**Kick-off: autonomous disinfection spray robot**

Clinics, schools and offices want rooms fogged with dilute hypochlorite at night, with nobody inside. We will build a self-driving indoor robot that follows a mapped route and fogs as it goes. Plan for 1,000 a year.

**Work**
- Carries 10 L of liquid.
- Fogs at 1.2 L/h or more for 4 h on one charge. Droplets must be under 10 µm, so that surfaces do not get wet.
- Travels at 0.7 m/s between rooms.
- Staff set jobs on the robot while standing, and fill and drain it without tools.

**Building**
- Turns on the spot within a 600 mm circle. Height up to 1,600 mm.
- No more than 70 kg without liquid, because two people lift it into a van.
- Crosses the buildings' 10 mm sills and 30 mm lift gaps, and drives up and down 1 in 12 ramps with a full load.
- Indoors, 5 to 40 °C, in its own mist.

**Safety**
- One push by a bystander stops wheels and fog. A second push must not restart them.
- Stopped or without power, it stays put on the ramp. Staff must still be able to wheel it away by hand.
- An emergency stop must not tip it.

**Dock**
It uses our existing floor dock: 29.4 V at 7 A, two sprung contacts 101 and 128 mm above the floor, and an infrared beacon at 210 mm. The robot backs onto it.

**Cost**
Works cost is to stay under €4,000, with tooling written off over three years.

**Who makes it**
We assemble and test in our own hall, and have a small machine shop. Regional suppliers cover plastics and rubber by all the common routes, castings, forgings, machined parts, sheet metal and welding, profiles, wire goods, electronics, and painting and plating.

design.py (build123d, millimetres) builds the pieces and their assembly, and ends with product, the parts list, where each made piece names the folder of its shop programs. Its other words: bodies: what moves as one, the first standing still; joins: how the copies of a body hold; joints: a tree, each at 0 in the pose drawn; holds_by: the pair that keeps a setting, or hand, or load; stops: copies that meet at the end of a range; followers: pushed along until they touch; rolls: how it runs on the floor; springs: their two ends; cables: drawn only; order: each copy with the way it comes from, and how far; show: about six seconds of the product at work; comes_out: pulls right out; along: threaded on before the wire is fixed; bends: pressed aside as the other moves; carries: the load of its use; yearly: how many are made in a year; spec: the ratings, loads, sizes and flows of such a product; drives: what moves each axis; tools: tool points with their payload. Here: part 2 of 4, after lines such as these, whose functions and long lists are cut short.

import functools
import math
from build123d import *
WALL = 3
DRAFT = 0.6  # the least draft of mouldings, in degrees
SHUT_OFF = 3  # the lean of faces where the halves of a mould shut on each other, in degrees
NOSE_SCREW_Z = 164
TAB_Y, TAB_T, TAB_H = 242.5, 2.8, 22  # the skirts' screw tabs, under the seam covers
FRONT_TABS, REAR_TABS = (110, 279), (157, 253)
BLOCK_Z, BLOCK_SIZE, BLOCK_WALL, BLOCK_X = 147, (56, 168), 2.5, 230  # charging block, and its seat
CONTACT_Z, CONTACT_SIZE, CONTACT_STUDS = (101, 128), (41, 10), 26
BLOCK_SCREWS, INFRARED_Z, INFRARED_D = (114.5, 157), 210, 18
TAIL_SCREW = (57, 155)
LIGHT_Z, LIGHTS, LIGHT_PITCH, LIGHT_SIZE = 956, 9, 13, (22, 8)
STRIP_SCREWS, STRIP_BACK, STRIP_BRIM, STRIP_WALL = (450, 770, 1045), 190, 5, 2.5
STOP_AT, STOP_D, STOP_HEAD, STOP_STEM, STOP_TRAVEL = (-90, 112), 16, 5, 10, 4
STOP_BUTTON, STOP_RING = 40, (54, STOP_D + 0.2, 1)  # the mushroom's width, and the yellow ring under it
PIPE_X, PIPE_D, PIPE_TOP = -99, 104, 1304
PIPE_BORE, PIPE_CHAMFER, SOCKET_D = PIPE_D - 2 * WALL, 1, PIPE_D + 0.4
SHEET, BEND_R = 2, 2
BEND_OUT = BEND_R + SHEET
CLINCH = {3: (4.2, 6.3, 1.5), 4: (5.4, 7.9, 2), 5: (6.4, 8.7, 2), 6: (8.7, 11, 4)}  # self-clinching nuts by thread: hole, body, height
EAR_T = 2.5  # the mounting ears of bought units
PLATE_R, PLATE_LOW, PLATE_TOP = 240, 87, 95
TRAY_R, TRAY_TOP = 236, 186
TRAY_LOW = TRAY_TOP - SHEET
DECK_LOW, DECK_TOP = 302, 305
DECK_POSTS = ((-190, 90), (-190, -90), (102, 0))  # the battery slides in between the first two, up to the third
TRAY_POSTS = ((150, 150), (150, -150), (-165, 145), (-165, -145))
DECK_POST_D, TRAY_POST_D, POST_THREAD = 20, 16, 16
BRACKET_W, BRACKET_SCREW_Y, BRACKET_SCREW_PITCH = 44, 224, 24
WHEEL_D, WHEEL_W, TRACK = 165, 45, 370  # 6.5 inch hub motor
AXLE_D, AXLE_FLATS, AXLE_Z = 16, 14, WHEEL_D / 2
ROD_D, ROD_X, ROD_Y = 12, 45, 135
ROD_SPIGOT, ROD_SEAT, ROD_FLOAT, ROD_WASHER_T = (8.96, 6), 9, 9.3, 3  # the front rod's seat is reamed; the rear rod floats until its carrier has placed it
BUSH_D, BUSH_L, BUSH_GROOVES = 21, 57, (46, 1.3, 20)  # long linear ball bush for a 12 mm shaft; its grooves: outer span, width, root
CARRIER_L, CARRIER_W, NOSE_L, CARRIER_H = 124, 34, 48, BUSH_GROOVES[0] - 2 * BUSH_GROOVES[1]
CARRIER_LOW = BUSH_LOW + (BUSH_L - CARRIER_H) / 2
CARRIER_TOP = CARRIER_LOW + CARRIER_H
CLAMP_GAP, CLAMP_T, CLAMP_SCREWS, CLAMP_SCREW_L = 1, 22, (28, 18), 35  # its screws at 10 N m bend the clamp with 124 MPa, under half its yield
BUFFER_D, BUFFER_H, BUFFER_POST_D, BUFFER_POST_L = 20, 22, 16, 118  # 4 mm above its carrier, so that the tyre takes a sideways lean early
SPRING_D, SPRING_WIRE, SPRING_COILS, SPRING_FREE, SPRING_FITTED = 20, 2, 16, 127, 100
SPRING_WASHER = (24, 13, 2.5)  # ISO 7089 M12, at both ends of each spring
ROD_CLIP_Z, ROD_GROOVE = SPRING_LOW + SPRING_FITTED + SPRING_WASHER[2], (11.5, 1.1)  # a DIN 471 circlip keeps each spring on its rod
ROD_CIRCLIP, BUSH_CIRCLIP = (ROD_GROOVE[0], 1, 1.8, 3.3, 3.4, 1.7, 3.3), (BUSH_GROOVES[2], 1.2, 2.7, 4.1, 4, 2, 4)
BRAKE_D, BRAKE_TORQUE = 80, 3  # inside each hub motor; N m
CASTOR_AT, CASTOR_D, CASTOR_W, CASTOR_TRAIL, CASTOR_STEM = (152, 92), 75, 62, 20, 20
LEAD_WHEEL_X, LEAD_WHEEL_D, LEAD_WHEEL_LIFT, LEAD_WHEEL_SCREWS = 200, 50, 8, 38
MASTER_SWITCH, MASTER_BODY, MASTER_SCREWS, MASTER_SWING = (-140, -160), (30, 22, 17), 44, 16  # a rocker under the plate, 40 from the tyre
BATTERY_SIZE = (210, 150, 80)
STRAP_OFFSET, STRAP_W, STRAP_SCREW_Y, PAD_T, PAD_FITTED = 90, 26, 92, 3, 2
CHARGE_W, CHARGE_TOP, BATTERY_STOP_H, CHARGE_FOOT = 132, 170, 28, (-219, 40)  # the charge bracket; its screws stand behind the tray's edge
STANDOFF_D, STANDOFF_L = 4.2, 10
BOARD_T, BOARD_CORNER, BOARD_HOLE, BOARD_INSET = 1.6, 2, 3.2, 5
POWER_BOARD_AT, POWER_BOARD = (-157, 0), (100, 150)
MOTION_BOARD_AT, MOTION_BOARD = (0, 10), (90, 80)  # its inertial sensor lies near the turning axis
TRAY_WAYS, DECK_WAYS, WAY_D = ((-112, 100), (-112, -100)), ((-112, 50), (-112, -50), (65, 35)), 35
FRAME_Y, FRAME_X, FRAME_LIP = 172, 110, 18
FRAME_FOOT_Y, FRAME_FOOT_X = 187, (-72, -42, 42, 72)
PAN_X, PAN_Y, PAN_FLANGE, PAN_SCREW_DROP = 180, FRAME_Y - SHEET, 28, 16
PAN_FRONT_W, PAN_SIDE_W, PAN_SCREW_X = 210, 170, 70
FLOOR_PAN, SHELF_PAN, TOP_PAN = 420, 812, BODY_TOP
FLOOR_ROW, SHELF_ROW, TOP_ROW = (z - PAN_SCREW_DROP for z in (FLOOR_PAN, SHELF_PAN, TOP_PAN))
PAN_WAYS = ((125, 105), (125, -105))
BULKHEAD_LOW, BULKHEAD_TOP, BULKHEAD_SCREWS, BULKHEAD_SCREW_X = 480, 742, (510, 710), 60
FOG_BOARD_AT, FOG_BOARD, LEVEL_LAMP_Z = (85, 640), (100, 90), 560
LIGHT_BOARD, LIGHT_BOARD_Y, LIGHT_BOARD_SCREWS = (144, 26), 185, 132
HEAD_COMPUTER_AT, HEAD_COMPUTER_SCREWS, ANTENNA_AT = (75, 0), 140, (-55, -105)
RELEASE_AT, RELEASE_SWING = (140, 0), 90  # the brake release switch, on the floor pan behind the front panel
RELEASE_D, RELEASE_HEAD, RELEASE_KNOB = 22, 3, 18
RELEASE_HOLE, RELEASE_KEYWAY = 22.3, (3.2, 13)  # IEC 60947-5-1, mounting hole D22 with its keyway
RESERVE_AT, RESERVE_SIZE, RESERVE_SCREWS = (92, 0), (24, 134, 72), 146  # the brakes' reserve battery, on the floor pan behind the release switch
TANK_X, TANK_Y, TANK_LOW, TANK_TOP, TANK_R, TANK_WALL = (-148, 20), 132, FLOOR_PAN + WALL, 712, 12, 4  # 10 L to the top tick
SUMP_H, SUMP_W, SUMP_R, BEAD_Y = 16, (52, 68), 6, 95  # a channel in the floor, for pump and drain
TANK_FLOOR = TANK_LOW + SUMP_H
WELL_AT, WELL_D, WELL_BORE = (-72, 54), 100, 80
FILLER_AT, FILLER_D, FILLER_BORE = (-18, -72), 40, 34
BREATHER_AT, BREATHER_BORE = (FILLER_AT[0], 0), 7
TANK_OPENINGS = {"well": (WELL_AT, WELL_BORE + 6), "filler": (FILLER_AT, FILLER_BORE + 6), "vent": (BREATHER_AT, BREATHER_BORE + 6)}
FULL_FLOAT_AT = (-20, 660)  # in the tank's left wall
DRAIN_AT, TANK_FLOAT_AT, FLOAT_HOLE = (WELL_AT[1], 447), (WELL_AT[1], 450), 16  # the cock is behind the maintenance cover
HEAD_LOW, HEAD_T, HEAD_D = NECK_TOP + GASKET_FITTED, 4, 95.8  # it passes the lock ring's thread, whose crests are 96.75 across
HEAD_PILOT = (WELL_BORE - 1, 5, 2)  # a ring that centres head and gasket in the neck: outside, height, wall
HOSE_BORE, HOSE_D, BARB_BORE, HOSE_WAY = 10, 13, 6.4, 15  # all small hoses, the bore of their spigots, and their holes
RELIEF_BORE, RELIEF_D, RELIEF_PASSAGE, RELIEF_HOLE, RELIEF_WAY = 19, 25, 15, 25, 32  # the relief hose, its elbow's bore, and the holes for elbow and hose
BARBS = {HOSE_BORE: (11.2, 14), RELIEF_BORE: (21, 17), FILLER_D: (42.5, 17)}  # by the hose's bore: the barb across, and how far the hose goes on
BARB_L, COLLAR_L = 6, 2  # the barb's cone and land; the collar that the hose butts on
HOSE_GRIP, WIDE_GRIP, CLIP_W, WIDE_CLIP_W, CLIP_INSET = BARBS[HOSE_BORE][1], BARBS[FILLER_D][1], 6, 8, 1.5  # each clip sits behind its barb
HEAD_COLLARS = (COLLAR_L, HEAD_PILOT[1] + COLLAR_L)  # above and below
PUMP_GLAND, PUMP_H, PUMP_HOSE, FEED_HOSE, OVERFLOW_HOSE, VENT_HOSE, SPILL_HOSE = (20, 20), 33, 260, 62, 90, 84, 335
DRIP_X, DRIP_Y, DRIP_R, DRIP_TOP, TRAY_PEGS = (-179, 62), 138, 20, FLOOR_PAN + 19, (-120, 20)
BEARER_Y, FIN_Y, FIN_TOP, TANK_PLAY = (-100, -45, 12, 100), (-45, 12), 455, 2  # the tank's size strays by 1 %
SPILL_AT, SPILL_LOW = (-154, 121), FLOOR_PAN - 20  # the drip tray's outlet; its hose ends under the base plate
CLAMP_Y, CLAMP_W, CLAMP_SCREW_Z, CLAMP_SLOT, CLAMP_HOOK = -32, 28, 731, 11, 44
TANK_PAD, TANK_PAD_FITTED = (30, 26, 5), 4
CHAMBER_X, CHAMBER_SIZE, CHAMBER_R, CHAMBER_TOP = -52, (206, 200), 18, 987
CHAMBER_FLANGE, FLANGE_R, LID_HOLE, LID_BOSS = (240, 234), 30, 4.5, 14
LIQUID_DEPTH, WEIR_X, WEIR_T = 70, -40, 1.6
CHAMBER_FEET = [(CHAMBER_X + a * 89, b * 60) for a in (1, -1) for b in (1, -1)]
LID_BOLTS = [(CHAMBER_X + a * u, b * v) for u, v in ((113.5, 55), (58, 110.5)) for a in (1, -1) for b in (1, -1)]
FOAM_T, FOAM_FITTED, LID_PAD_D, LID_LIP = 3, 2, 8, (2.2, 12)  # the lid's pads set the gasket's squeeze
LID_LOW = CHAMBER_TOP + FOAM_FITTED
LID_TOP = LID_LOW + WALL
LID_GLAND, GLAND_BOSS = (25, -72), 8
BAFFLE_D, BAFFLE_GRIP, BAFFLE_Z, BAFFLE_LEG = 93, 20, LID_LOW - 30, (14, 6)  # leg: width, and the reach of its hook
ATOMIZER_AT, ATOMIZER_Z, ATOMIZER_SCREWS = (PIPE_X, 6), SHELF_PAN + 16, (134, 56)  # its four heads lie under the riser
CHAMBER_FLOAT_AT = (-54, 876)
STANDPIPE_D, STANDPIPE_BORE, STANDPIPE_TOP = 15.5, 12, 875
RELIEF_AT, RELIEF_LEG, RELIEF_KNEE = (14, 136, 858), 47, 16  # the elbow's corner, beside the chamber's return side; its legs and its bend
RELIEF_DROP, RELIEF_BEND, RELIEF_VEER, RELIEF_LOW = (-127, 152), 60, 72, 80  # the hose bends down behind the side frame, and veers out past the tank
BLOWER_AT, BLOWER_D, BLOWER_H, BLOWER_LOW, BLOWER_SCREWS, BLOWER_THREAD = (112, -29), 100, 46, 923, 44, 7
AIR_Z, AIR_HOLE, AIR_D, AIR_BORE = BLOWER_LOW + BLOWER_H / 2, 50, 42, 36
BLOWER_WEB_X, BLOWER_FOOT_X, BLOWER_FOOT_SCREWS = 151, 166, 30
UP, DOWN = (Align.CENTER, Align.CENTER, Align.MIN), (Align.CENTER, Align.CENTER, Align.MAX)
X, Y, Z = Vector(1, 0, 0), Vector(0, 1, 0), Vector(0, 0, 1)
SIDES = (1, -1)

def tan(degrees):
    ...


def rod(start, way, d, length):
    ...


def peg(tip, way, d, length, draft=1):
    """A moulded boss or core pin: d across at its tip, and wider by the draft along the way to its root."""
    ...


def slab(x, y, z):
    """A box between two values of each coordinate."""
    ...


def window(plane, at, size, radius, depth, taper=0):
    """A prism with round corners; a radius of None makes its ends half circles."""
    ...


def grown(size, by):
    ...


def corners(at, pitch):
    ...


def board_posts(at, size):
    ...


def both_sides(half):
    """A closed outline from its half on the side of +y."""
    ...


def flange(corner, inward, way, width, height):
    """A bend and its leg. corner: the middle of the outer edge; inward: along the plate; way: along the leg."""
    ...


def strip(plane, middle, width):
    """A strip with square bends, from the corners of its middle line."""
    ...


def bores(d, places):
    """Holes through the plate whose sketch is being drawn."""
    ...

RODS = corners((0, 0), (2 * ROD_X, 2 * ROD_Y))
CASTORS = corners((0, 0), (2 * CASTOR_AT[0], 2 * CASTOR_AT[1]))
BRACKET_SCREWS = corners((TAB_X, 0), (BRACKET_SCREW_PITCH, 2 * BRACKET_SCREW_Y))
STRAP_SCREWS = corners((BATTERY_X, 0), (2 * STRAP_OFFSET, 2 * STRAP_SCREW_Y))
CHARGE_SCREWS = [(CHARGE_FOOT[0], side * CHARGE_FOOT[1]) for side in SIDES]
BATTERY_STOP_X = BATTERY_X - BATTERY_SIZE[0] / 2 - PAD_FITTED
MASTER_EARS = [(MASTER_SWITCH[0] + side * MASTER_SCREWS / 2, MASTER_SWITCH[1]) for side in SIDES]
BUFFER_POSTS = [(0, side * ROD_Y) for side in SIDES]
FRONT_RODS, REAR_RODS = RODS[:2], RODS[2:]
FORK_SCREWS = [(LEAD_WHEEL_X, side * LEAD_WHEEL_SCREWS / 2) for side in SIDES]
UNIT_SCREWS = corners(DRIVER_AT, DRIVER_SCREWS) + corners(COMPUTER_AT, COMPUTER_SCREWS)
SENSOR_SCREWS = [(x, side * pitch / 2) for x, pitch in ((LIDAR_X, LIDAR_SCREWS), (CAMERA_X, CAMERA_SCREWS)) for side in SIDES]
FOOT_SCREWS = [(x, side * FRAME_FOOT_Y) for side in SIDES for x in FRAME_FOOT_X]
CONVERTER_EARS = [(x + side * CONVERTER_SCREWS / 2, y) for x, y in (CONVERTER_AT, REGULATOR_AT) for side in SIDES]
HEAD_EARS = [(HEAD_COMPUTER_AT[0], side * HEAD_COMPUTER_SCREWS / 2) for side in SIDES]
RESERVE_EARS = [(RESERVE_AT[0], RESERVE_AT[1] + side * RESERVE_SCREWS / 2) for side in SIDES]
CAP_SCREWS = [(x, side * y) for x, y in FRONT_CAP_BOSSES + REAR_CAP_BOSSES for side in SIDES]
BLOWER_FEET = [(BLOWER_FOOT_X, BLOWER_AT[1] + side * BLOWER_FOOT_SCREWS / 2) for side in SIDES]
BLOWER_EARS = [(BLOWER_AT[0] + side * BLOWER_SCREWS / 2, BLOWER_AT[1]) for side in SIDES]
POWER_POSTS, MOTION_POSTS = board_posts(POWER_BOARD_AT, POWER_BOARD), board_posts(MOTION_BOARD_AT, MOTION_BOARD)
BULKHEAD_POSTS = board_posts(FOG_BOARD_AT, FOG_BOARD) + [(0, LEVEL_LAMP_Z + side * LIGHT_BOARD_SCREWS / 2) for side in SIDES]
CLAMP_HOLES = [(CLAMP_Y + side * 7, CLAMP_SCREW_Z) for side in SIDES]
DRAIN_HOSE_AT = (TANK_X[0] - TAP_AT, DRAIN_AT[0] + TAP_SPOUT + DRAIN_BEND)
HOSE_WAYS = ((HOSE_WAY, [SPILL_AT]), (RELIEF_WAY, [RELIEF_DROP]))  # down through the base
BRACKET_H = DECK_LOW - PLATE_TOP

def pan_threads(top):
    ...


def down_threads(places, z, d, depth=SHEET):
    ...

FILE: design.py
# Threads: mouth, direction, size, thickness. Only the base plate is thick enough to tap; the sheets have clinch nuts on their far side.
TAPPED = {"base plate": down_threads(STRAP_SCREWS + CHARGE_SCREWS + FORK_SCREWS, PLATE_TOP, 5, PLATE_TOP - PLATE_LOW) + down_threads(MASTER_EARS, PLATE_TOP, 4, PLATE_TOP - PLATE_LOW)}
CLINCHED = {
    "electronics tray": down_threads(UNIT_SCREWS, TRAY_TOP, 4) + [((TRAY_R, 0, NOSE_SCREW_Z), -X, 3, SHEET)],
    "deck": down_threads(FOOT_SCREWS, DECK_TOP, 6, DECK_TOP - DECK_LOW) + down_threads(CONVERTER_EARS, DECK_TOP, 4, DECK_TOP - DECK_LOW),
    "side bracket": [((0, 0, z - PLATE_TOP), -Y, 4, SHEET) for z in FRONT_TABS + REAR_TABS]
    + [((side * BRACKET_SCREW_PITCH / 2, BRACKET_SCREW_Y - TAB_Y, z), way, 5, SHEET) for side in SIDES for z, way in ((0, Z), (BRACKET_H, -Z))],
    "charge bracket": [((-BLOCK_X, y, z), X, 3, SHEET) for y, z in [*[(0, z) for z in BLOCK_SCREWS], *[(side * TAIL_SCREW[0], TAIL_SCREW[1]) for side in SIDES]]],
    "floor pan": pan_threads(FLOOR_PAN) + down_threads(RESERVE_EARS, FLOOR_PAN, 4),
    "shelf pan": pan_threads(SHELF_PAN) + down_threads(BLOWER_FEET, SHELF_PAN, 4),
    "top pan": pan_threads(TOP_PAN) + [((*at, TOP_PAN - SHEET), Z, 4, SHEET) for at in HEAD_EARS],
    "bulkhead": [((BULKHEAD_SCREW_X, side * PAN_Y, z), Y * -side, 5, SHEET) for side in SIDES for z in BULKHEAD_SCREWS],
    "tank clamp": [((TANK_X[1], y, z), -X, 4, SHEET) for y, z in CLAMP_HOLES],
}


def threads(name):
    return [rod(*hole) for hole in TAPPED.get(name, [])] + [rod(at, way, CLINCH[d][0], depth) for at, way, d, depth in CLINCHED.get(name, [])]


def make_base_plate():
    with BuildPart() as plate:
        with BuildSketch(Plane.XY.offset(PLATE_LOW)):
            Circle(PLATE_R)
            with Locations((-BLOCK_X + 1, 0)):  # clears the charging block
                Rectangle(30, 200, align=(Align.MAX, Align.CENTER), mode=Mode.SUBTRACT)
            for side in SIDES:  # wheel wells, with room for the axle clamp and its lead
                with Locations((0, side * TRACK / 2)):
                    RectangleRounded(WHEEL_D + 10, WHEEL_W + 10, 8, mode=Mode.SUBTRACT)
                with Locations((0, side * (ROD_Y - 5))):
                    RectangleRounded(NOSE_L + 8, 90, 8, mode=Mode.SUBTRACT)
            with Locations(MASTER_SWITCH):
                RectangleRounded(*grown(MASTER_BODY, 0.5), 1, mode=Mode.SUBTRACT)
            for d, places in ((10.5, CASTORS), (ROD_SEAT, FRONT_RODS), (ROD_FLOAT, REAR_RODS), (6.6, DECK_POSTS + TRAY_POSTS), (5.5, BRACKET_SCREWS), *HOSE_WAYS):
                add(bores(d, places), mode=Mode.SUBTRACT)
        extrude(amount=PLATE_TOP - PLATE_LOW)
        add(threads("base plate"), mode=Mode.SUBTRACT)
    return plate.part


def make_electronics_tray():
    nose = 48
    with BuildPart() as tray:
        with BuildSketch(Plane.XY.offset(TRAY_LOW)):
            Polygon(*both_sides([(TRAY_R - BEND_OUT, nose), (195, 130), (140, 175), (-150, 175), (-195, 130), (-215, 90)]), align=None)
            for d, places in ((SPRING_WASHER[0] + 3, RODS), (DECK_POST_D + 2, [*DECK_POSTS, *BUFFER_POSTS]), (6.6, TRAY_POSTS), (WAY_D, TRAY_WAYS), (3.4, SENSOR_SCREWS), (STANDOFF_D, POWER_POSTS),
                              *HOSE_WAYS):
                add(bores(d, places), mode=Mode.SUBTRACT)
        extrude(amount=SHEET)
        add(flange((TRAY_R, 0, TRAY_TOP), -X, -Z, 2 * nose, 32))
        add(threads("electronics tray"), mode=Mode.SUBTRACT)
    return tray.part


def make_deck():
    with BuildPart() as deck:
        with BuildSketch(Plane.XY.offset(DECK_LOW)):
            Circle(PLATE_R)
            for d, places in ((6.6, [*RODS, *DECK_POSTS, *BUFFER_POSTS]), (5.5, BRACKET_SCREWS), (WAY_D, DECK_WAYS), (STANDOFF_D, MOTION_POSTS), *HOSE_WAYS):
                add(bores(d, places), mode=Mode.SUBTRACT)
        extrude(amount=DECK_TOP - DECK_LOW)
        add(threads("deck"), mode=Mode.SUBTRACT)
    return deck.part


def make_side_bracket():
    """Stands outside the wheel, between base plate and deck, and takes the skirts' tabs."""
    h, leg = SHEET / 2, -27
    with BuildPart() as bracket:
        add(strip(Plane.YZ, [(leg, h), (-h, h), (-h, BRACKET_H - h), (leg, BRACKET_H - h)], BRACKET_W))
        add(threads("side bracket"), mode=Mode.SUBTRACT)
    return bracket.part


STRAP_H = BATTERY_SIZE[2] + PAD_FITTED


def make_battery_strap():
    """Guides the battery as it slides in, and presses it down through a foam pad."""
    h, half, high = SHEET / 2, BATTERY_SIZE[1] / 2 + 1 + SHEET / 2, STRAP_H + SHEET / 2
    with BuildPart() as strap:
        add(strip(Plane.YZ, [(-STRAP_SCREW_Y - 9, h), (-half, h), (-half, high), (half, high), (half, h), (STRAP_SCREW_Y + 9, h)], STRAP_W))
        add([rod((0, side * STRAP_SCREW_Y, 0), Z, 5.5, SHEET) for side in SIDES], mode=Mode.SUBTRACT)
    return strap.part


def make_charge_bracket():
    """Its rear leg carries the charging block; its front leg holds the battery against the front post. With it off, the battery slides out backward."""
    back, front, z = -BLOCK_X + SHEET / 2, BATTERY_STOP_X - SHEET / 2, PLATE_TOP + SHEET / 2
    with BuildPart() as bracket:
        add(strip(Plane.XZ, [(front, PLATE_TOP + BATTERY_STOP_H), (front, z), (back, z), (back, CHARGE_TOP)], CHARGE_W))
        add([rod((*at, PLATE_TOP), Z, 5.5, SHEET) for at in CHARGE_SCREWS], mode=Mode.SUBTRACT)
        add(threads("charge bracket"), mode=Mode.SUBTRACT)
    return bracket.part


CONTACT_THREAD, CONTACT_DRILL = 6.5, 8


def make_charging_contact():
    """A length of drawn brass section with a round nose; it seats on z = 0."""
    length, width = CONTACT_SIZE
    with BuildPart() as contact:
        with BuildSketch(Plane.YZ):
            Rectangle(width, width / 2, align=(Align.CENTER, Align.MIN))
            with Locations((0, width / 2)):
                Circle(width / 2)
        extrude(amount=length / 2, both=True)
        add([rod((side * CONTACT_STUDS / 2, 0, 0), Z, 3, CONTACT_THREAD) for side in SIDES], mode=Mode.SUBTRACT)
        add([rod((side * CONTACT_STUDS / 2, 0, 0), Z, 2.5, CONTACT_DRILL) for side in SIDES], mode=Mode.SUBTRACT)
    return contact.part


POST_CHAMFER, POST_DRILL = 0.8, POST_THREAD + 3


def post(d, length):
    """A round bar with an M6 thread in each end."""
    with BuildPart() as bar:
        Cylinder(d / 2, length, align=UP)
        chamfer(bar.edges().filter_by(GeomType.CIRCLE), POST_CHAMFER)
        for z, way in ((0, Z), (length, -Z)):
            add([rod((0, 0, z), way, 6, POST_THREAD), rod((0, 0, z), way, 5, POST_DRILL)], mode=Mode.SUBTRACT)
    return bar.part


def make_deck_post():
    return post(DECK_POST_D, BRACKET_H)


def make_tray_post():
    return post(TRAY_POST_D, TRAY_LOW - PLATE_TOP)


def make_buffer_post():
    return post(BUFFER_POST_D, BUFFER_POST_L)


ROD_L, ROD_CHAMFER, ROD_RELIEF = BRACKET_H + ROD_SPIGOT[1], 0.5, (8.6, 1)
ROD_GROOVE_TOP = ROD_CLIP_Z + ROD_CIRCLIP[1] - PLATE_TOP + ROD_SPIGOT[1]


def make_guide_rod():
    """A hardened shaft that stands on its shoulder, with a spigot in the base plate."""
    (spigot, shoulder), (root, width) = ROD_SPIGOT, ROD_GROOVE
    with BuildPart() as shaft:
        Cylinder(spigot / 2, shoulder, align=UP)
        add(rod((0, 0, shoulder), Z, ROD_D, BRACKET_H))
        ends = shaft.edges().filter_by(GeomType.CIRCLE).sort_by(Axis.Z)
        chamfer([ends[0], ends[-1]], ROD_CHAMFER)
        add([tube(ROD_D + 2, d, w).translate(Z * (z - w)) for d, w, z in ((*ROD_RELIEF, shoulder), (root, width, ROD_GROOVE_TOP))], mode=Mode.SUBTRACT)
        for z, way in ((0, Z), (ROD_L, -Z)):
            add([rod((0, 0, z), way, 6, POST_THREAD), rod((0, 0, z), way, 5, POST_DRILL)], mode=Mode.SUBTRACT)
    return shaft.part


def make_spring():
    with BuildPart() as spring:
        Cylinder(SPRING_D / 2, SPRING_FITTED, align=UP)
        Cylinder(SPRING_D / 2 - SPRING_WIRE, SPRING_FITTED, align=UP, mode=Mode.SUBTRACT)
    return spring.part


BUSH_LEAD_IN, AXLE_GROOVE, CLAMP_THREAD = 0.4, AXLE_D + 0.2, 17
CLAMP_BOLTS = corners((0, 0), CLAMP_SCREWS)


def make_wheel_carrier():
    """Drawn about the axle. It slides on the two rods; its groove takes the axle's upper flat."""
    low, top = CARRIER_LOW - AXLE_Z, CARRIER_TOP - AXLE_Z
    with BuildPart() as carrier:
        add(slab((-CARRIER_L / 2, CARRIER_L / 2), (-CARRIER_W / 2, CARRIER_W / 2), (low, top)))
        add(slab((-NOSE_L / 2, NOSE_L / 2), (-CARRIER_W / 2, CARRIER_W / 2), (CLAMP_GAP / 2, low)))
        Box(AXLE_GROOVE, CARRIER_W, AXLE_FLATS, mode=Mode.SUBTRACT)
        for side in SIDES:  # H7 seats for the bushes, with a lead-in at both ends
            add(rod((side * ROD_X, 0, low), Z, BUSH_D, top - low), mode=Mode.SUBTRACT)
            add([peg((side * ROD_X, 0, z), way, BUSH_D, BUSH_LEAD_IN, 45) for z, way in ((low + BUSH_LEAD_IN, -Z), (top - BUSH_LEAD_IN, Z))], mode=Mode.SUBTRACT)
        for at in CLAMP_BOLTS:
            add([rod((*at, CLAMP_GAP / 2), Z, 6, CLAMP_THREAD), rod((*at, CLAMP_GAP / 2), Z, 5, CLAMP_THREAD + 3)], mode=Mode.SUBTRACT)
    return carrier.part


def make_axle_clamp():
    """Drawn about the axle. It stops short of the carrier, so that its screws squeeze the flats."""
    with BuildPart() as clamp:
        with Locations((0, 0, -CLAMP_GAP / 2)):
            Box(NOSE_L, CARRIER_W, CLAMP_T, align=DOWN)
        Box(AXLE_GROOVE, CARRIER_W, AXLE_FLATS, mode=Mode.SUBTRACT)
        add([rod((*at, 0), -Z, 6.6, 2 * CLAMP_T) for at in CLAMP_BOLTS], mode=Mode.SUBTRACT)
    return clamp.part


def make_side_frame():
    """The left one: two lipped uprights and a middle bar in one sheet, with a foot that points outward."""
    edge, foot, lip_low = FRAME_X - BEND_OUT, PAN_SIDE_W / 2, DECK_TOP + 26
    lower, upper = BULKHEAD_SCREWS
    with BuildPart() as frame:
        with BuildSketch(Plane.XZ.offset(-PAN_Y)):
            Polygon((-foot, DECK_TOP + BEND_OUT), (foot, DECK_TOP + BEND_OUT), (edge, lip_low), (edge, TOP_PAN), (-edge, TOP_PAN), (-edge, lip_low), align=None)
            for low, top in ((FLOOR_PAN + 12, lower - 15), (lower + 15, upper - 15), (upper + 15, SHELF_PAN - 40), (SHELF_PAN + 12, TOP_PAN - 40)):
                with Locations(*[(side * 57, (low + top) / 2) for side in SIDES]):
                    RectangleRounded(56, top - low, 12, mode=Mode.SUBTRACT)
            add(bores(5.5, [(side * PAN_SCREW_X, z) for side in SIDES for z in (FLOOR_ROW, SHELF_ROW, TOP_ROW)]), mode=Mode.SUBTRACT)
            add(bores(5.5, [(side * BULKHEAD_SCREW_X, z) for side in SIDES for z in BULKHEAD_SCREWS]), mode=Mode.SUBTRACT)
            add(bores(4.5, [(0, z) for z in STRIP_SCREWS]), mode=Mode.SUBTRACT)
        extrude(amount=-SHEET)
        add([flange((side * FRAME_X, FRAME_Y, (lip_low + TOP_PAN) / 2), X * -side, -Y, TOP_PAN - lip_low, FRAME_LIP) for side in SIDES])
        add(flange((0, PAN_Y, DECK_TOP), Z, Y, 2 * foot, 28))
        add([rod((x, FRAME_FOOT_Y, DECK_TOP), Z, 6.6, SHEET) for x in FRAME_FOOT_X], mode=Mode.SUBTRACT)
    return frame.part


def pan(name, top, holes, slots=()):
    """A cross plate with four flanges: the side frames screw to two, the shells to the other two."""
    quarter = [(PAN_X - BEND_OUT, PAN_FRONT_W / 2), (170, 128), (158, 148), (100, 148), (PAN_SIDE_W / 2, PAN_Y - BEND_OUT)]
    with BuildPart() as plate:
        with BuildSketch(Plane.XY.offset(top - SHEET)):
            Polygon(*both_sides([*quarter, *[(-x, y) for x, y in reversed(quarter)]]), align=None)
            for d, places in holes:
                add(bores(d, places), mode=Mode.SUBTRACT)
            for cut in slots:
                add(cut, mode=Mode.SUBTRACT)
        extrude(amount=SHEET)
        for side in SIDES:
            add(flange((side * PAN_X, 0, top), X * -side, -Z, PAN_FRONT_W, PAN_FLANGE))
            add(flange((0, side * PAN_Y, top), Y * -side, -Z, PAN_SIDE_W, PAN_FLANGE))
        add(threads(name), mode=Mode.SUBTRACT)
    return plate.part


def relief_notch():
    """The relief hose passes the shelf in its bend; the notch is open to the left."""
    with BuildSketch() as notch:
        with Locations((RELIEF_DROP[0], RELIEF_AT[1] + RELIEF_WAY / 2)):
            SlotCenterToCenter(RELIEF_WAY, RELIEF_WAY, rotation=90)
    return notch.sketch


def release_keyway():
    with BuildSketch() as keyway:
        with Locations(RELEASE_AT):
            Rectangle(*RELEASE_KEYWAY[::-1], align=(Align.MAX, Align.CENTER))
    return keyway.sketch


def make_floor_pan():
    return pan("floor pan", FLOOR_PAN, [(WAY_D, PAN_WAYS), (6.6, [(x, 0) for x in TRAY_PEGS]), (RELEASE_HOLE, [RELEASE_AT]), *HOSE_WAYS], [release_keyway()])


def make_shelf_pan():
    return pan("shelf pan", SHELF_PAN, [(WAY_D, PAN_WAYS), (4.5, CHAMBER_FEET), (FILLER_D + 12, [FILLER_AT]), (HOSE_D + 7, [WELL_AT, BREATHER_AT]), (HOSE_WAY, [DRAIN_HOSE_AT])],
               [relief_notch()])


def make_top_pan():
    return pan("top pan", TOP_PAN, [(WAY_D, PAN_WAYS[:1]), (PIPE_D + 4, [(PIPE_X, 0)]), (6, CAP_SCREWS), (12.4, [ANTENNA_AT])])


def make_bulkhead():
    """Parts the wet back from the dry front; the level lamp shines through its slot into the tank."""
    x, y, end = TANK_X[1] + SHEET / 2, PAN_Y - SHEET / 2, BULKHEAD_SCREW_X + 10
    with BuildPart() as bulkhead:
        add(strip(Plane.XY.offset((BULKHEAD_LOW + BULKHEAD_TOP) / 2), [(end, -y), (x, -y), (x, y), (end, y)], BULKHEAD_TOP - BULKHEAD_LOW))
        add(window(Plane.YZ.offset(TANK_X[1]), (0, LEVEL_LAMP_Z), (12, LIGHTS * LIGHT_PITCH), None, SHEET), mode=Mode.SUBTRACT)
        add([window(Plane.YZ.offset(TANK_X[1]), at, (4.5, CLAMP_SLOT), None, SHEET) for at in CLAMP_HOLES], mode=Mode.SUBTRACT)  # the clamp is set to the tank's height
        add([rod((TANK_X[1], *at), X, STANDOFF_D, SHEET) for at in BULKHEAD_POSTS], mode=Mode.SUBTRACT)
        add(threads("bulkhead"), mode=Mode.SUBTRACT)
    return bulkhead.part


HOOK_X = TANK_X[0] - TANK_PAD_FITTED


def make_tank_clamp():
    """Holds the tank down, and presses it against the bulkhead through a foam pad."""
    front, back, z = TANK_X[1] - SHEET / 2, HOOK_X - SHEET / 2, TANK_TOP + SHEET / 2
    with BuildPart() as clamp:
        add(strip(Plane.XZ.offset(-CLAMP_Y), [(front, BULKHEAD_TOP), (front, z), (back, z), (back, TANK_TOP - CLAMP_HOOK)], CLAMP_W))
        add(threads("tank clamp"), mode=Mode.SUBTRACT)
    return clamp.part


def make_blower_bracket():
    top, foot = BLOWER_LOW - SHEET / 2, SHELF_PAN + SHEET / 2
    with BuildPart() as bracket:
        add(strip(Plane.XZ.offset(-BLOWER_AT[1]), [(BLOWER_AT[0] - 32, top), (BLOWER_WEB_X, top), (BLOWER_WEB_X, foot), (BLOWER_FOOT_X + 8, foot)], 50))
        add([rod((*at, SHELF_PAN), Z, 4.5, SHEET) for at in BLOWER_FEET] + [rod((*at, BLOWER_LOW), -Z, 4.5, SHEET) for at in BLOWER_EARS], mode=Mode.SUBTRACT)
    return bracket.part


# ======== Tank and fog unit

GLAND_THREAD = (12, 1.5)  # M12 x 1.5
FULL_FLOAT_SEAT = Vector(FULL_FLOAT_AT[0], TANK_Y, FULL_FLOAT_AT[1])


def pilot(start, thread, depth, tapped):
    """An upright threaded hole, or the smaller one that the mould leaves for drill and tap."""
    return rod(start, Z, thread[0], depth) if tapped else peg(start, Z, thread[0] - 2 * thread[1], depth)


def hose_spigot(root, way, d, length):
    """For a hose of bore d: a collar that the hose butts on, a neck for its clip, and the barb. Its passage is cut afterward."""
    (barb, grip), r = BARBS[d], d / 2
    collar, neck, head = barb / 2 + 0.3, length - grip, length - BARB_L
    profile = [(0, 0), (collar + neck * tan(DRAFT), 0), (collar, neck - 0.2), (r, neck), (r, head - 0.2), (barb / 2, head), (barb / 2, head + 0.5), (r - 0.2, length), (0, length)]
    return turned(profile).moved(Location(Plane(root, z_dir=way)))

@functools.cache
def tank_body(inset):
    slope = math.degrees(math.atan2(SUMP_H, (SUMP_W[1] - SUMP_W[0]) / 2))
    low, high = (width / 2 - inset * tan(slope / 2) for width in SUMP_W)
    y, half, floor, top = WELL_AT[1], TANK_Y - inset, TANK_FLOOR + inset, TANK_TOP - inset
    outline = [(-half, top), (-half, floor), (y - high, floor), (y - low, floor - SUMP_H), (y + low, floor - SUMP_H), (y + high, floor), (half, floor), (half, top)]
    with BuildPart() as body:
        with BuildSketch(Plane.YZ.offset(TANK_X[0] + inset)) as section:
            Polygon(*outline, align=None)
            for corner in outline:
                hollow = corner in ((y - high, floor), (y + high, floor))
                fillet(section.vertices().sort_by_distance(corner)[0], SUMP_R + inset if hollow else TANK_R + 1 - inset)
        extrude(amount=TANK_X[1] - TANK_X[0] - 2 * inset)
        fillet(body.faces().filter_by(Axis.X).edges(), TANK_R - inset)
        for x, out in zip(TANK_X, (-1, 1)):  # stiffening beads
            add([rod((x + out * 26, side * BEAD_Y, TANK_LOW - 5), Z, 60 + 2 * inset, TANK_TOP - TANK_LOW + 6) for side in SIDES], mode=Mode.SUBTRACT)
    return body.part


def make_tank():
    with BuildPart() as tank:
        add(tank_body(0))
        add(tank_body(TANK_WALL), mode=Mode.SUBTRACT)
        add([rod((*at, TANK_TOP), -Z, d, 8) for at, d in TANK_OPENINGS.values()], mode=Mode.SUBTRACT)
        add([rod((TANK_X[0], *DRAIN_AT), X, FLOAT_HOLE, 8), rod((TANK_X[1], *TANK_FLOAT_AT), -X, FLOAT_HOLE, 8), rod(FULL_FLOAT_SEAT, -Y, FLOAT_HOLE, 8)], mode=Mode.SUBTRACT)
    return tank.part


def make_tank_head(tapped=True):
    """Closes the tank's well. With the feed hose and the lock ring off, it draws the pump out on its hose, through the hatch."""
    (ring, high, wall), (upper, lower) = HEAD_PILOT, (collar + HOSE_GRIP for collar in HEAD_COLLARS)
    with BuildPart() as head:
        add(peg((0, 0, HEAD_T), -Z, HEAD_D, HEAD_T))
        add(peg((0, 0, -high), Z, ring, high) - peg((0, 0, -high), Z, ring - 2 * wall, high, -1))
        add([hose_spigot((0, 0, HEAD_T), Z, HOSE_BORE, upper), hose_spigot((0, 0, 0), -Z, HOSE_BORE, lower)])
        add(peg((*PUMP_GLAND, GLAND_BOSS), -Z, 17, GLAND_BOSS - HEAD_T))
        add([peg((0, 0, 0), way, BARB_BORE, length, DRAFT) for way, length in ((Z, HEAD_T + upper), (-Z, lower))], mode=Mode.SUBTRACT)
        add(pilot((*PUMP_GLAND, 0), GLAND_THREAD, GLAND_BOSS, tapped), mode=Mode.SUBTRACT)
    return head.part


def drip_body(inset):
    size = grown((DRIP_X[1] - DRIP_X[0], 2 * DRIP_Y), -inset)
    return window(Plane.XY.offset(FLOOR_PAN + inset), (sum(DRIP_X) / 2, 0), size, DRIP_R - inset, DRIP_TOP - FLOOR_PAN, taper=-1.5)


def make_drip_tray():
    """The tank stands on its bearers, between its fins; what leaks runs off through its outlet."""
    floor, middle = Plane.XY.offset(TANK_LOW), sum(TANK_X) / 2
    with BuildPart() as tray:
        add(drip_body(0))
        add(drip_body(WALL), mode=Mode.SUBTRACT)
        add([peg((x, 0, FLOOR_PAN - 4), Z, 6, 4) for x in TRAY_PEGS])
        add([window(floor, (middle, y), (TANK_X[1] - TANK_X[0] - 2 * TANK_R, 2.4), 0.8, SUMP_H, taper=1) for y in BEARER_Y])
        add([window(floor, (x + out * (TANK_PLAY + 8), y), (16, 2.6), 0.8, FIN_TOP - TANK_LOW, taper=1) for x, out in zip(TANK_X, (-1, 1)) for y in FIN_Y])
        add(hose_spigot((*SPILL_AT, FLOOR_PAN), -Z, HOSE_BORE, FLOOR_PAN - SPILL_LOW))
        add(peg((*SPILL_AT, SPILL_LOW), Z, BARB_BORE, TANK_LOW - SPILL_LOW, DRAFT), mode=Mode.SUBTRACT)
    return tray.part


def chamber_body(inset):
    return window(Plane.XY.offset(SHELF_PAN + inset), (CHAMBER_X, 0), grown(CHAMBER_SIZE, -inset), CHAMBER_R - inset, CHAMBER_TOP - SHELF_PAN, taper=-1)


def lid_plate(z, thickness, holes=LID_HOLE):
    with BuildPart() as plate:
        with BuildSketch(Plane.XY.offset(z)):
            with Locations((CHAMBER_X, 0)):
                RectangleRounded(*CHAMBER_FLANGE, FLANGE_R)
            add(bores(holes, LID_BOLTS), mode=Mode.SUBTRACT)
        extrude(amount=thickness)
    return plate.part


WEIR_TOP, SPIGOT_LOW = SHELF_PAN + WALL + LIQUID_DEPTH, SHELF_PAN - 22
CHAMBER_SPIGOTS = ((FILLER_AT, FILLER_D, FILLER_BORE), (BREATHER_AT, HOSE_BORE, BARB_BORE), (WELL_AT, HOSE_BORE, BARB_BORE))  # overflow, vent and feed: place, hose, bore
ATOMIZER_BOSSES = corners(ATOMIZER_AT, ATOMIZER_SCREWS[::-1])
GASKET_OPENING, GASKET_HOLE = (grown(CHAMBER_SIZE, 0.5), CHAMBER_R + 0.5), LID_PAD_D + 0.4


def make_fog_chamber(drilled=True):
    with BuildPart() as chamber:
        add(chamber_body(0))
        add(lid_plate(CHAMBER_TOP - WALL, WALL))
        add(chamber_body(WALL), mode=Mode.SUBTRACT)
        weir = window(Plane.XY.offset(WEIR_TOP), (WEIR_X, 0), (WEIR_T, 2 * CHAMBER_SIZE[1]), 0.5, -LIQUID_DEPTH - 1, taper=-DRAFT)  # it fixes the bath's depth
        add(weir & chamber_body(WALL / 2))
        top, high = (*BREATHER_AT, STANDPIPE_TOP), STANDPIPE_TOP - SHELF_PAN - WALL
        add(peg(top, -Z, STANDPIPE_D, high, DRAFT) - peg(top, -Z, STANDPIPE_BORE, high, -DRAFT))  # keeps the vent's mouth above the liquid
        for at, d, bore in CHAMBER_SPIGOTS:
            add(hose_spigot((*at, SHELF_PAN), -Z, d, SHELF_PAN - SPIGOT_LOW))
            add(peg((*at, SPIGOT_LOW), Z, bore, SHELF_PAN + WALL - SPIGOT_LOW, DRAFT), mode=Mode.SUBTRACT)
        for at in LID_BOLTS:
            add(peg((*at, CHAMBER_TOP - LID_BOSS), Z, 8.2, LID_BOSS, DRAFT))
            add(peg((*at, CHAMBER_TOP), -Z, 3.1, LID_BOSS, DRAFT), mode=Mode.SUBTRACT)
        for at in CHAMBER_FEET:  # blind bosses: no screw pierces the wet floor
            add(peg((*at, SHELF_PAN + 15), -Z, 8.5, 14))
            add(peg((*at, SHELF_PAN), Z, 3.4, 12, -DRAFT), mode=Mode.SUBTRACT)
        for at in ATOMIZER_BOSSES:
            add(peg((*at, ATOMIZER_Z), -Z, 8.5, 14))
            add(peg((*at, ATOMIZER_Z), -Z, 3.4, 12.5, -DRAFT), mode=Mode.SUBTRACT)
        if drilled:
            add(rod((45, 0, AIR_Z), X, AIR_HOLE, 15), mode=Mode.SUBTRACT)
            add([rod((x, 90, z), Y, d, 15) for (x, z), d in ((CHAMBER_FLOAT_AT, FLOAT_HOLE), (RELIEF_AT[::2], RELIEF_HOLE))], mode=Mode.SUBTRACT)
    return chamber.part


def make_lid_gasket():
    """Closed-cell EPDM foam, soft enough that the plastic lid squeezes it all round."""
    with BuildPart() as gasket:
        add(lid_plate(0, FOAM_T, GASKET_HOLE))
        add(window(Plane.XY, (CHAMBER_X, 0), *GASKET_OPENING, FOAM_T), mode=Mode.SUBTRACT)
    return gasket.part


def baffle_well():
    """The room between the lid's legs, which lean in by the shut-off angle, down to their hooks."""
    return peg((PIPE_X, 0, LID_LOW), -Z, PIPE_BORE, LID_LOW - BAFFLE_Z, -SHUT_OFF)


def baffle_legs():
    (width, hook), low = BAFFLE_LEG, BAFFLE_Z - WALL
    with BuildPart() as legs:
        add([window(Plane(Location((PIPE_X, 0, LID_LOW), (0, 0, turn))), (0, 0), (2 * PIPE_D, width), 1, low - LID_LOW, taper=1) for turn in (45, -45)])
        add(peg((PIPE_X, 0, LID_LOW), -Z, PIPE_BORE + 2 * WALL, LID_LOW - low, -SHUT_OFF), mode=Mode.INTERSECT)
        add([baffle_well(), rod((PIPE_X, 0, low), Z, PIPE_BORE - 2 * hook, WALL)], mode=Mode.SUBTRACT)
    return legs.part


def make_chamber_lid(tapped=True):
    with BuildPart() as lid:
        add(lid_plate(LID_LOW, WALL))
        add([peg((*at, CHAMBER_TOP), Z, LID_PAD_D, FOAM_FITTED) - rod((*at, CHAMBER_TOP), Z, LID_HOLE, FOAM_FITTED) for at in LID_BOLTS])
        outside, inside = (window(Plane.XY.offset(LID_LOW), (CHAMBER_X, 0), grown(CHAMBER_SIZE, -by), CHAMBER_R - by, -LID_LIP[1], taper) for by, taper in ((1, 1), (1 + LID_LIP[0], -1)))
        add(outside - inside)  # the lip stiffens the lid between its screws, and sheds the drops inside the gasket
        add(peg((PIPE_X, 0, LID_TOP + 24), -Z, SOCKET_D + 5, 24))  # socket for the riser
        add([peg((PIPE_X, 0, LID_TOP), Z, SOCKET_D - 0.2, 30, DRAFT), rod((PIPE_X, 0, LID_LOW), Z, PIPE_BORE, WALL)], mode=Mode.SUBTRACT)
        add(window(Plane.XY.offset(LID_LOW), (0, 0), (3, 170), 1.2, -55, taper=0.8))  # turns the blower's air down onto the liquid
        add(baffle_legs())
        add(peg((*LID_GLAND, LID_TOP - GLAND_BOSS), Z, 17, GLAND_BOSS - WALL))
        add(pilot((*LID_GLAND, LID_TOP - GLAND_BOSS), GLAND_THREAD, GLAND_BOSS, tapped), mode=Mode.SUBTRACT)
    return lid.part


def make_baffle():
    """Lies under the outlet and catches the large drops. It lifts out through the riser, which lays the atomizer's discs open to a brush and their key."""
    with BuildPart() as baffle:
        with BuildSketch():
            Circle(BAFFLE_D / 2)
            Circle(BAFFLE_GRIP / 2, mode=Mode.SUBTRACT)
        extrude(amount=WALL)
    return baffle.part


def tube(outside, bore, length):
    with BuildPart() as piece:
        Cylinder(outside / 2, length, align=UP)
        Cylinder(bore / 2, length, align=UP, mode=Mode.SUBTRACT)
    return piece.part


# ======== Circuit boards. Their plugs: place on the board

POWER_PLUGS = {"battery": (-32, -62), "master": (5, -62), "driver": (32, -56), "fog": (40, -8), "converter": (40, 14), "stop": (43, 42), "dock": (-32, 60), "link": (16, 68),
               "release": (-42, -37), "brakes": (-42, -23), "interlock": (43, 57), "reserve": (45, -41)}
MOTION_PLUGS = {"supply": (-8, -33), "driver": (-26, -33), "computer": (-38, -14), "link": (-38, 10), "infrared": (-22, 33), "fog": (14, -33), "right light": (29, -33),
                "left light": (26, 33), "sonar": (38, 12), "system switch": (38, -8)}
FOG_PLUGS = {"supply": (38, -20), "link": (38, 5), "atomizer": (30, 37), "blower": (12, 38), "pump": (-4, 38), "chamber float": (-42, 22), "tank float": (-42, -8), "lamp": (-42, -24),
             "full float": (-42, 7)}
LIGHT_PLUG = (-58, 7)


def board(size, holes):
    with BuildPart() as pcb:
        with BuildSketch():
            RectangleRounded(*size, BOARD_CORNER)
            add(bores(BOARD_HOLE, holes), mode=Mode.SUBTRACT)
        extrude(amount=BOARD_T)
    return pcb.part


def make_power_board():
    return board(POWER_BOARD, board_posts((0, 0), POWER_BOARD))


def make_motion_board():
    return board(MOTION_BOARD, board_posts((0, 0), MOTION_BOARD))


def make_fog_board():
    return board(FOG_BOARD, board_posts((0, 0), FOG_BOARD))


LIGHT_BOARD_HOLES = [(side * LIGHT_BOARD_SCREWS / 2, 0) for side in SIDES]


def make_light_board():
    return board(LIGHT_BOARD, LIGHT_BOARD_HOLES)


# ======== Bought parts

def turned(profile):
    """A round part about z, from (radius, z) corners."""
    with BuildPart() as part:
        with BuildSketch(Plane.XZ):
            Polygon(*profile, align=None)
        revolve(axis=Axis.Z)
    return part.part


def hexagon(across, z, height):
    with BuildPart() as prism:
        with BuildSketch(Plane.XY.offset(z)):
            RegularPolygon(across / 2, 6, major_radius=False)
        extrude(amount=height)
    return prism.part


def button_screw(d, length):
    """ISO 7380."""
    r, head, high = d / 2, {3: 5.7, 4: 7.6, 5: 9.5, 6: 10.5}[d] / 2, 0.55 * d
    with BuildPart() as screw:
        add(turned([(0, -length), (r * 0.77, -length), (r, 0.12 * d - length), (r, 0), (head, 0), (head, 0.15 * high), (0.9 * head, 0.4 * high), (0.45 * head, high), (0, high)]))
        add(hexagon({3: 2, 4: 2.5, 5: 3, 6: 4}[d] * 0.9, 0.4 * high, high), mode=Mode.SUBTRACT)
    return screw.part


def make_clamp_screw():
    """ISO 4762 M6, tightened to 10 N m."""
    with BuildPart() as screw:
        add(turned([(0, -CLAMP_SCREW_L), (2.4, -CLAMP_SCREW_L), (3, 0.6 - CLAMP_SCREW_L), (3, 0), (5, 0), (5, 5.4), (4.5, 6), (0, 6)]))
        add(hexagon(5, 2.7, 4), mode=Mode.SUBTRACT)
    return screw.part


def tapping_screw(d, length):
    r, head, high = d / 2, 0.95 * d, 0.83 * d
    with BuildPart() as screw:
        add(turned([(0, -length), (0.1 * d, -length), (r, 0.8 * d - length), (r, 0), (head, 0), (head, 0.55 * high), (0.62 * d, high), (0, high)]))
        with Locations((0, 0, high)):
            Box(0.9 * d, 0.2 * d, high, mode=Mode.SUBTRACT)
            Box(0.2 * d, 0.9 * d, high, mode=Mode.SUBTRACT)
    return screw.part


def nut(d, across, height):
    with BuildPart() as part:
        add(hexagon(across, 0, height))
        Cylinder(d / 2, height, align=UP, mode=Mode.SUBTRACT)
    return part.part


def make_standoff():
    """Self-clinching: its head lies flush in the sheet's far face."""
    return tube(STANDOFF_D, 3, STANDOFF_L)


def clinch_nut(d):
    """Its body stands on the sheet's far face, z = 0."""
    hole, body, height = CLINCH[d]
    return turned([(d / 2, -0.9), (hole / 2, -0.9), (hole / 2, 0), (body / 2, 0), (body / 2, height), (d / 2, height)])


def lock_nut(d, across, height, overall):
    """ISO 7040, with a nylon insert."""
    with BuildPart() as part:
        add(nut(d, across, height))
        add(turned([(d / 2, height), (0.47 * across, height), (0.4 * across, overall), (d / 2, overall)]))
    return part.part


def make_magnet():
    with BuildPart() as magnet:
        Cylinder(5, 3, align=UP)
        chamfer(magnet.edges().filter_by(GeomType.CIRCLE), 0.2)
    return magnet.part


def make_pipe_seal():
    with BuildPart() as ring:
        Torus(101 / 2 + 1, 1)
    return ring.part


def grommet(hole, bore, panel):
    r, lip, brim = hole / 2, 0.06 * hole + 0.3, 0.06 * hole + 1.4
    return turned([(bore / 2, -panel - lip), (r + 0.1 * brim, -panel - lip), (r + brim / 2, -panel), (r, -panel), (r, 0), (r + brim, 0), (r + brim, lip), (bore / 2, lip)])


def make_gland():
    with BuildPart() as gland:
        add(turned([(0, -8), (6, -8), (6, 5.5), (8.3, 5.5), (8.3, 16), (6, 22), (0, 22)]))
        add(hexagon(15, 0, 3.5))
        Cylinder(2.6, 50, mode=Mode.SUBTRACT)
    return gland.part


def make_bush():
    """Its balls are left undrawn."""
    span, width, root = BUSH_GROOVES
    with BuildPart() as bush:
        add(tube(BUSH_D, ROD_D + 0.04, BUSH_L))
        chamfer(bush.edges().filter_by(GeomType.CIRCLE).group_by(SortBy.RADIUS)[-1], 0.4)
        add([tube(BUSH_D + 2, root, width).translate(Z * z) for z in ((BUSH_L - span) / 2, (BUSH_L + span) / 2 - width)], mode=Mode.SUBTRACT)
    return bush.part


def circlip(groove, thickness, width, lug, lug_width, eye, gap):
    """DIN 471, sprung into its groove, with its gap toward -y."""
    inner, across = groove / 2, (gap + lug_width) / 2
    with BuildPart() as ring:
        with BuildSketch() as flat:
            with Locations((0, 0.2 * width)):
                Circle(inner + 0.8 * width)
            with Locations(*[(side * across, -0.6 * inner) for side in SIDES]):
                Rectangle(lug_width, inner + lug, align=(Align.CENTER, Align.MAX))
            Circle(inner + lug, mode=Mode.INTERSECT)
            Circle(inner, mode=Mode.SUBTRACT)
            Rectangle(gap, inner + 2 * lug, align=(Align.CENTER, Align.MAX), mode=Mode.SUBTRACT)
            fillet(flat.vertices(), 0.15 * width)
            add(bores(eye, [(side * across, -math.sqrt((inner + lug - eye) ** 2 - across ** 2)) for side in SIDES]), mode=Mode.SUBTRACT)
        extrude(amount=thickness)
    return ring.part


TERMINAL_T, TERMINAL_BARREL, TERMINAL_REACH, LOCK_WASHER = 0.8, 4, 16, (6.2, 3.1, 0.8)


def make_ring_terminal():
    """Its ring lies on z = 0, and the wire leaves along +x."""
    axis = Z * TERMINAL_BARREL / 2
    with BuildPart() as terminal:
        add([rod((0, 0, 0), Z, 6.6, TERMINAL_T), slab((0, 5.3), (-1.7, 1.7), (0, TERMINAL_T))])
        add([rod(axis + X * 4.7, X, TERMINAL_BARREL, 4.8), rod(axis + X * 5.5, X, 4.9, TERMINAL_REACH - 5.5)])
        add([rod((0, 0, 0), Z, 3.2, TERMINAL_T), rod(axis + X * 4.7, X, TERMINAL_BARREL - 2 * TERMINAL_T - 0.1, TERMINAL_REACH)], mode=Mode.SUBTRACT)
    return terminal.part


def make_buffer():
    r = BUFFER_D / 2
    return turned([(0, -10), (3, -10), (3, 0), (r, 0), (r, BUFFER_H - 2), (r - 2, BUFFER_H), (0, BUFFER_H)])


# The hub motor is drawn about z, with its axle toward -z.

def make_hub_stator():
    room = BRAKE_D / 2 + 1
    with BuildPart() as stator:
        add(turned([(4, -70), (7.5, -70), (AXLE_D / 2, -69.5), (AXLE_D / 2, -21), (7.5, -21), (7.5, -12), (12, -12), (12, -11), (room, -11), (room, -16), (55, -16), (55, 16), (room, 16), (room, -7),
                    (12, -7), (12, 11), (7.5, 11), (7.5, 19.8), (0, 19.8), (0, -5), (4, -5)]))
        with PolarLocations(50, 27):  # the winding's slots
            Box(12, 2, 22, mode=Mode.SUBTRACT)
        add([slab((-10, 10), (side * AXLE_FLATS / 2, side * 10), (-70, -30)) for side in SIDES], mode=Mode.SUBTRACT)
    return stator.part


def make_hub_brake():
    """Magnet, springs, armature and end plate, on the stator's web. Without current it grips the disc."""
    r = BRAKE_D / 2
    return turned([(12, -7), (r, -7), (r, 15), (21, 15), (21, 13.7), (r - 1.5, 13.7), (r - 1.5, 11.3), (16.5, 11.3), (16.5, 10.5), (12, 10.5)])


def make_brake_disc():
    """It is splined on the rotor's hub; the teeth are left undrawn."""
    return turned([(20, 11.5), (BRAKE_D / 2 - 2.5, 11.5), (BRAKE_D / 2 - 2.5, 13.5), (20, 13.5)])


def make_hub_rotor():
    w = WHEEL_W / 2
    with BuildPart() as rotor:
        add(turned([(8.2, -w), (58, -w), (60, 1 - w), (66, 1 - w), (66, w - 1), (60, w - 1), (58, w), (50, w), (48, w - 2), (26, w - 2), (24, w), (0, w), (0, 20.1), (16.05, 20.1), (16.05, 11.5), (20, 11.5),
                    (20, 17), (56, 17), (56, -17), (20, -17), (20, -12.5), (16.05, -12.5), (16.05, -21.1), (8.2, -21.1)]))
        with Locations((0, 0, w)), PolarLocations(54, 6):  # the cover's screws
            Cylinder(2.5, 2, mode=Mode.SUBTRACT)
    return rotor.part


def make_hub_bearing():
    """6002, sealed."""
    return turned([(7.5, 0), (10, 0), (10, 0.5), (13.5, 0.5), (13.5, 0), (16, 0), (16, 9), (13.5, 9), (13.5, 8.5), (10, 8.5), (10, 9), (7.5, 9)])


def make_tyre():
    with BuildPart() as tyre:
        add(tube(WHEEL_D, 132, WHEEL_W).translate(-Z * WHEEL_W / 2))
        fillet(tyre.edges().filter_by(GeomType.CIRCLE).group_by(SortBy.RADIUS)[-1], 12)
        add([tube(WHEEL_D + 2, WHEEL_D - 4, 2).translate(Z * (side * 8 - 1)) for side in SIDES], mode=Mode.SUBTRACT)
    return tyre.part


CASTOR_AXLE = Vector(-CASTOR_TRAIL, 0, CASTOR_D / 2 - PLATE_LOW)
CASTOR_GAP = 19


def make_castor_stem():
    with BuildPart() as stem:
        add(turned([(0, -36), (5, -36), (5, CASTOR_STEM - 1), (4, CASTOR_STEM), (0, CASTOR_STEM)]))
        add(hexagon(16, -3, 3))
    return stem.part


def make_castor_body():
    with BuildPart() as body:
        add(rod((0, 0, -3.2), -Z, CASTOR_GAP - 0.6, 42))
        add(rod(CASTOR_AXLE - Y * (CASTOR_GAP / 2 - 0.2), Y, 52, CASTOR_GAP - 0.4))
        add(rod(CASTOR_AXLE - Y * (CASTOR_W / 2 - 4), Y, 6, CASTOR_W - 8))
        Cylinder(5.1, 36.2, align=DOWN, mode=Mode.SUBTRACT)
    return body.part


def make_castor_wheel():
    wide = (CASTOR_W - CASTOR_GAP) / 2
    with BuildPart() as wheel:
        Cylinder(CASTOR_D / 2, wide, align=UP)
        fillet(wheel.edges().sort_by(Axis.Z)[-1], 7)
        fillet(wheel.edges().sort_by(Axis.Z)[0], 2)
        Cylinder(3.1, wide - 3.8, align=UP, mode=Mode.SUBTRACT)
    return wheel.part


LEAD_AXLE_Z = LEAD_WHEEL_D / 2 + LEAD_WHEEL_LIFT


def make_lead_fork():
    axle = LEAD_AXLE_Z - PLATE_LOW
    with BuildPart() as fork:
        add(window(Plane.XY, (0, 0), (36, LEAD_WHEEL_SCREWS + 14), 4, -EAR_T))
        for side in SIDES:
            with BuildSketch(Plane.XZ.offset(side * 9.5)):
                Polygon((-18, -1), (-8, axle), (8, axle), (18, -1), align=None)
                with Locations((0, axle)):
                    Circle(8)
            extrude(amount=side * 2)
            add(rod((0, side * LEAD_WHEEL_SCREWS / 2, 0), -Z, 5.5, EAR_T), mode=Mode.SUBTRACT)
        add(rod((0, -13.5, axle), Y, 6, 27))
    return fork.part


def make_lead_wheel():
    with BuildPart() as wheel:
        Cylinder(LEAD_WHEEL_D / 2, 18)
        fillet(wheel.edges().filter_by(GeomType.CIRCLE), 4)
        Cylinder(3.1, 18, mode=Mode.SUBTRACT)
    return wheel.part


def panel_switch(d, head, button, travel):
    """The body of a switch for a round hole. Its head seats on z = 0; its tabs end at z = -2 d."""
    with BuildPart() as body:
        add(turned([(0, -1.7 * d), (d / 2 - 1, -1.7 * d), (d / 2 - 1, -14), (d / 2, -14), (d / 2, 0), (0.6 * d, 0), (0.6 * d, head - 0.6), (0.6 * d - 0.6, head), (0, head)]))
        add(rod((0, 0, head), -Z, button + 0.2, head + 4 + travel), mode=Mode.SUBTRACT)
        add([slab((side * d / 5 - 0.4, side * d / 5 + 0.4), (-d / 8, d / 8), (-2 * d, -d)) for side in SIDES])
    return body.part


def plunger(d, top):
    return turned([(0, -4), (d / 2, -4), (d / 2, top - 0.4), (d / 2 - 0.4, top), (0, top)])


def make_stop_button():
    """A mushroom on a stem, drawn unlatched. Pushed home, it stays 0.5 above the switch's head."""
    r, stem, low = STOP_BUTTON / 2, STOP_STEM / 2, STOP_HEAD + STOP_TRAVEL + 0.5
    return turned([(0, -4), (stem, -4), (stem, low), (r - 1, low), (r, low + 1), (r, low + 6), (r - 4, low + 10), (0, low + 12)])


def make_release_switch():
    """Its lug points to +y, and keys it in the floor pan."""
    width, reach = RELEASE_KEYWAY
    with BuildPart() as body:
        add(panel_switch(RELEASE_D, RELEASE_HEAD, RELEASE_KNOB, 0))
        add(slab((0.1 - width / 2, width / 2 - 0.1), (RELEASE_D / 2 - 1, reach - 0.3), (0.4 - SHEET, 0)))
    return body.part


def make_release_handle():
    """Drawn at "run"; a quarter turn to the right lifts the brakes."""
    with BuildPart() as handle:
        add(plunger(RELEASE_KNOB, RELEASE_HEAD + 2))
        with BuildSketch(Plane.XY.offset(RELEASE_HEAD + 2)):
            RectangleRounded(5, RELEASE_KNOB - 1.5, 2, rotation=RELEASE_SWING / 2)
        extrude(amount=10, taper=3)
    return handle.part


ROCKER_PIVOT, MASTER_TAB = -1, (7, 10)  # its tabs: from the middle, length


def make_master_switch():
    """Its flange seats on z = 0, and its tabs point to -z."""
    length, width, depth = MASTER_BODY
    with BuildPart() as body:
        add(window(Plane.XY, (0, 0), (length, width), 1.5, -depth))
        add([window(Plane.XY, (0, 0), (length + 2, width + 3), 2, EAR_T), window(Plane.XY, (0, 0), (MASTER_SCREWS + 10, 10), None, EAR_T)])
        add([slab((side * MASTER_TAB[0] - 0.4, side * MASTER_TAB[0] + 0.4), (-3.2, 3.2), (-depth - MASTER_TAB[1], -depth)) for side in SIDES])
        add(slab((2 - length / 2, length / 2 - 2), (2 - width / 2, width / 2 - 2), (-8, EAR_T)), mode=Mode.SUBTRACT)
        add([rod((side * MASTER_SCREWS / 2, 0, 0), Z, 4.5, EAR_T) for side in SIDES], mode=Mode.SUBTRACT)
        add(rod((0, 1 - width / 2, ROCKER_PIVOT), Y, 3.1, width - 2), mode=Mode.SUBTRACT)
    return body.part


def make_master_button():
    """The rocker, drawn about its pivot."""
    half, width = MASTER_BODY[0] / 2 - 3.5, MASTER_BODY[1] - 4.4
    with BuildPart() as rocker:
        with BuildSketch(Plane.XZ):
            Polygon((-half, -2), (half, -2), (half, 7), (0, 5.5), (-half, 7), align=None)
        extrude(amount=width / 2, both=True)
        add(rod((0, -width / 2 - 1, 0), Y, 3, width + 2))
    return rocker.part


def make_reserve_battery():
    """Seven cells in a row, in a case with two ears."""
    with BuildPart() as battery:
        Box(*RESERVE_SIZE, align=UP)
        fillet(battery.edges().filter_by(Axis.Z), 3)
        add(window(Plane.XY, (0, 0), (RESERVE_SIZE[0], RESERVE_SCREWS + 12), 4, EAR_T))
        add([rod((0, side * RESERVE_SCREWS / 2, 0), Z, 4.5, EAR_T) for side in SIDES], mode=Mode.SUBTRACT)
    return battery.part


def make_battery():
    with BuildPart() as battery:
        Box(*BATTERY_SIZE, align=UP)
        fillet(battery.edges(), 4)
        add([rod((-BATTERY_SIZE[0] / 2, y, z), -X, 12, 4) for y, z in BATTERY_POLES])
    return battery.part


BATTERY_POLES = ((-55, 40), (-30, 62))
# Boxed units: case, and the place of each socket on its lid
DRIVER_CASE, DRIVER_PLUGS = (128, 95, 31), {"supply": (-52, -32), "right motor": (-52, -8), "left motor": (-52, 14), "bus": (-52, 36), "release": (52, 14)}
COMPUTER_CASE, COMPUTER_PLUGS = (128, 95, 42), {"supply": (-52, -32), "motion": (-52, -10), "network": (52, -8), "lidar": (52, 14), "camera": (52, 36)}
CONVERTER_CASE, CONVERTER_PLUGS = (72, 72, 30), {"in": (-26, 22), "computer": (-26, -2), "motion": (26, 22), "head": (26, -2)}
REGULATOR_PLUGS = {"in": (-26, -2), "out": (26, 22)}
HEAD_CASE, HEAD_PLUGS = (124, 80, 18), {"supply": (-54, 26), "network": (54, 26), "front speaker": (54, 4), "rear speaker": (-54, 4), "antenna": (-54, -18), "screen": (54, -18)}


def boxed_unit(case, ears, plugs, fins):
    """A finned case on a foot plate, with keyed sockets in its lid."""
    with BuildPart() as unit:
        Box(*case, align=UP)
        fillet(unit.edges().filter_by(Axis.Z), 3)
        with BuildSketch():
            RectangleRounded(2 * ears[0][0] + 10, case[1], 3)
            add(bores(4.5, ears), mode=Mode.SUBTRACT)
        extrude(amount=2)
        with Locations((0, 0, case[2])):
            with GridLocations(6, 0, fins, 1):
                Box(3.5, case[1] + 2, 10, mode=Mode.SUBTRACT)
            with Locations(*plugs.values()):
                Box(11, 14, 6, mode=Mode.SUBTRACT)
    return unit.part
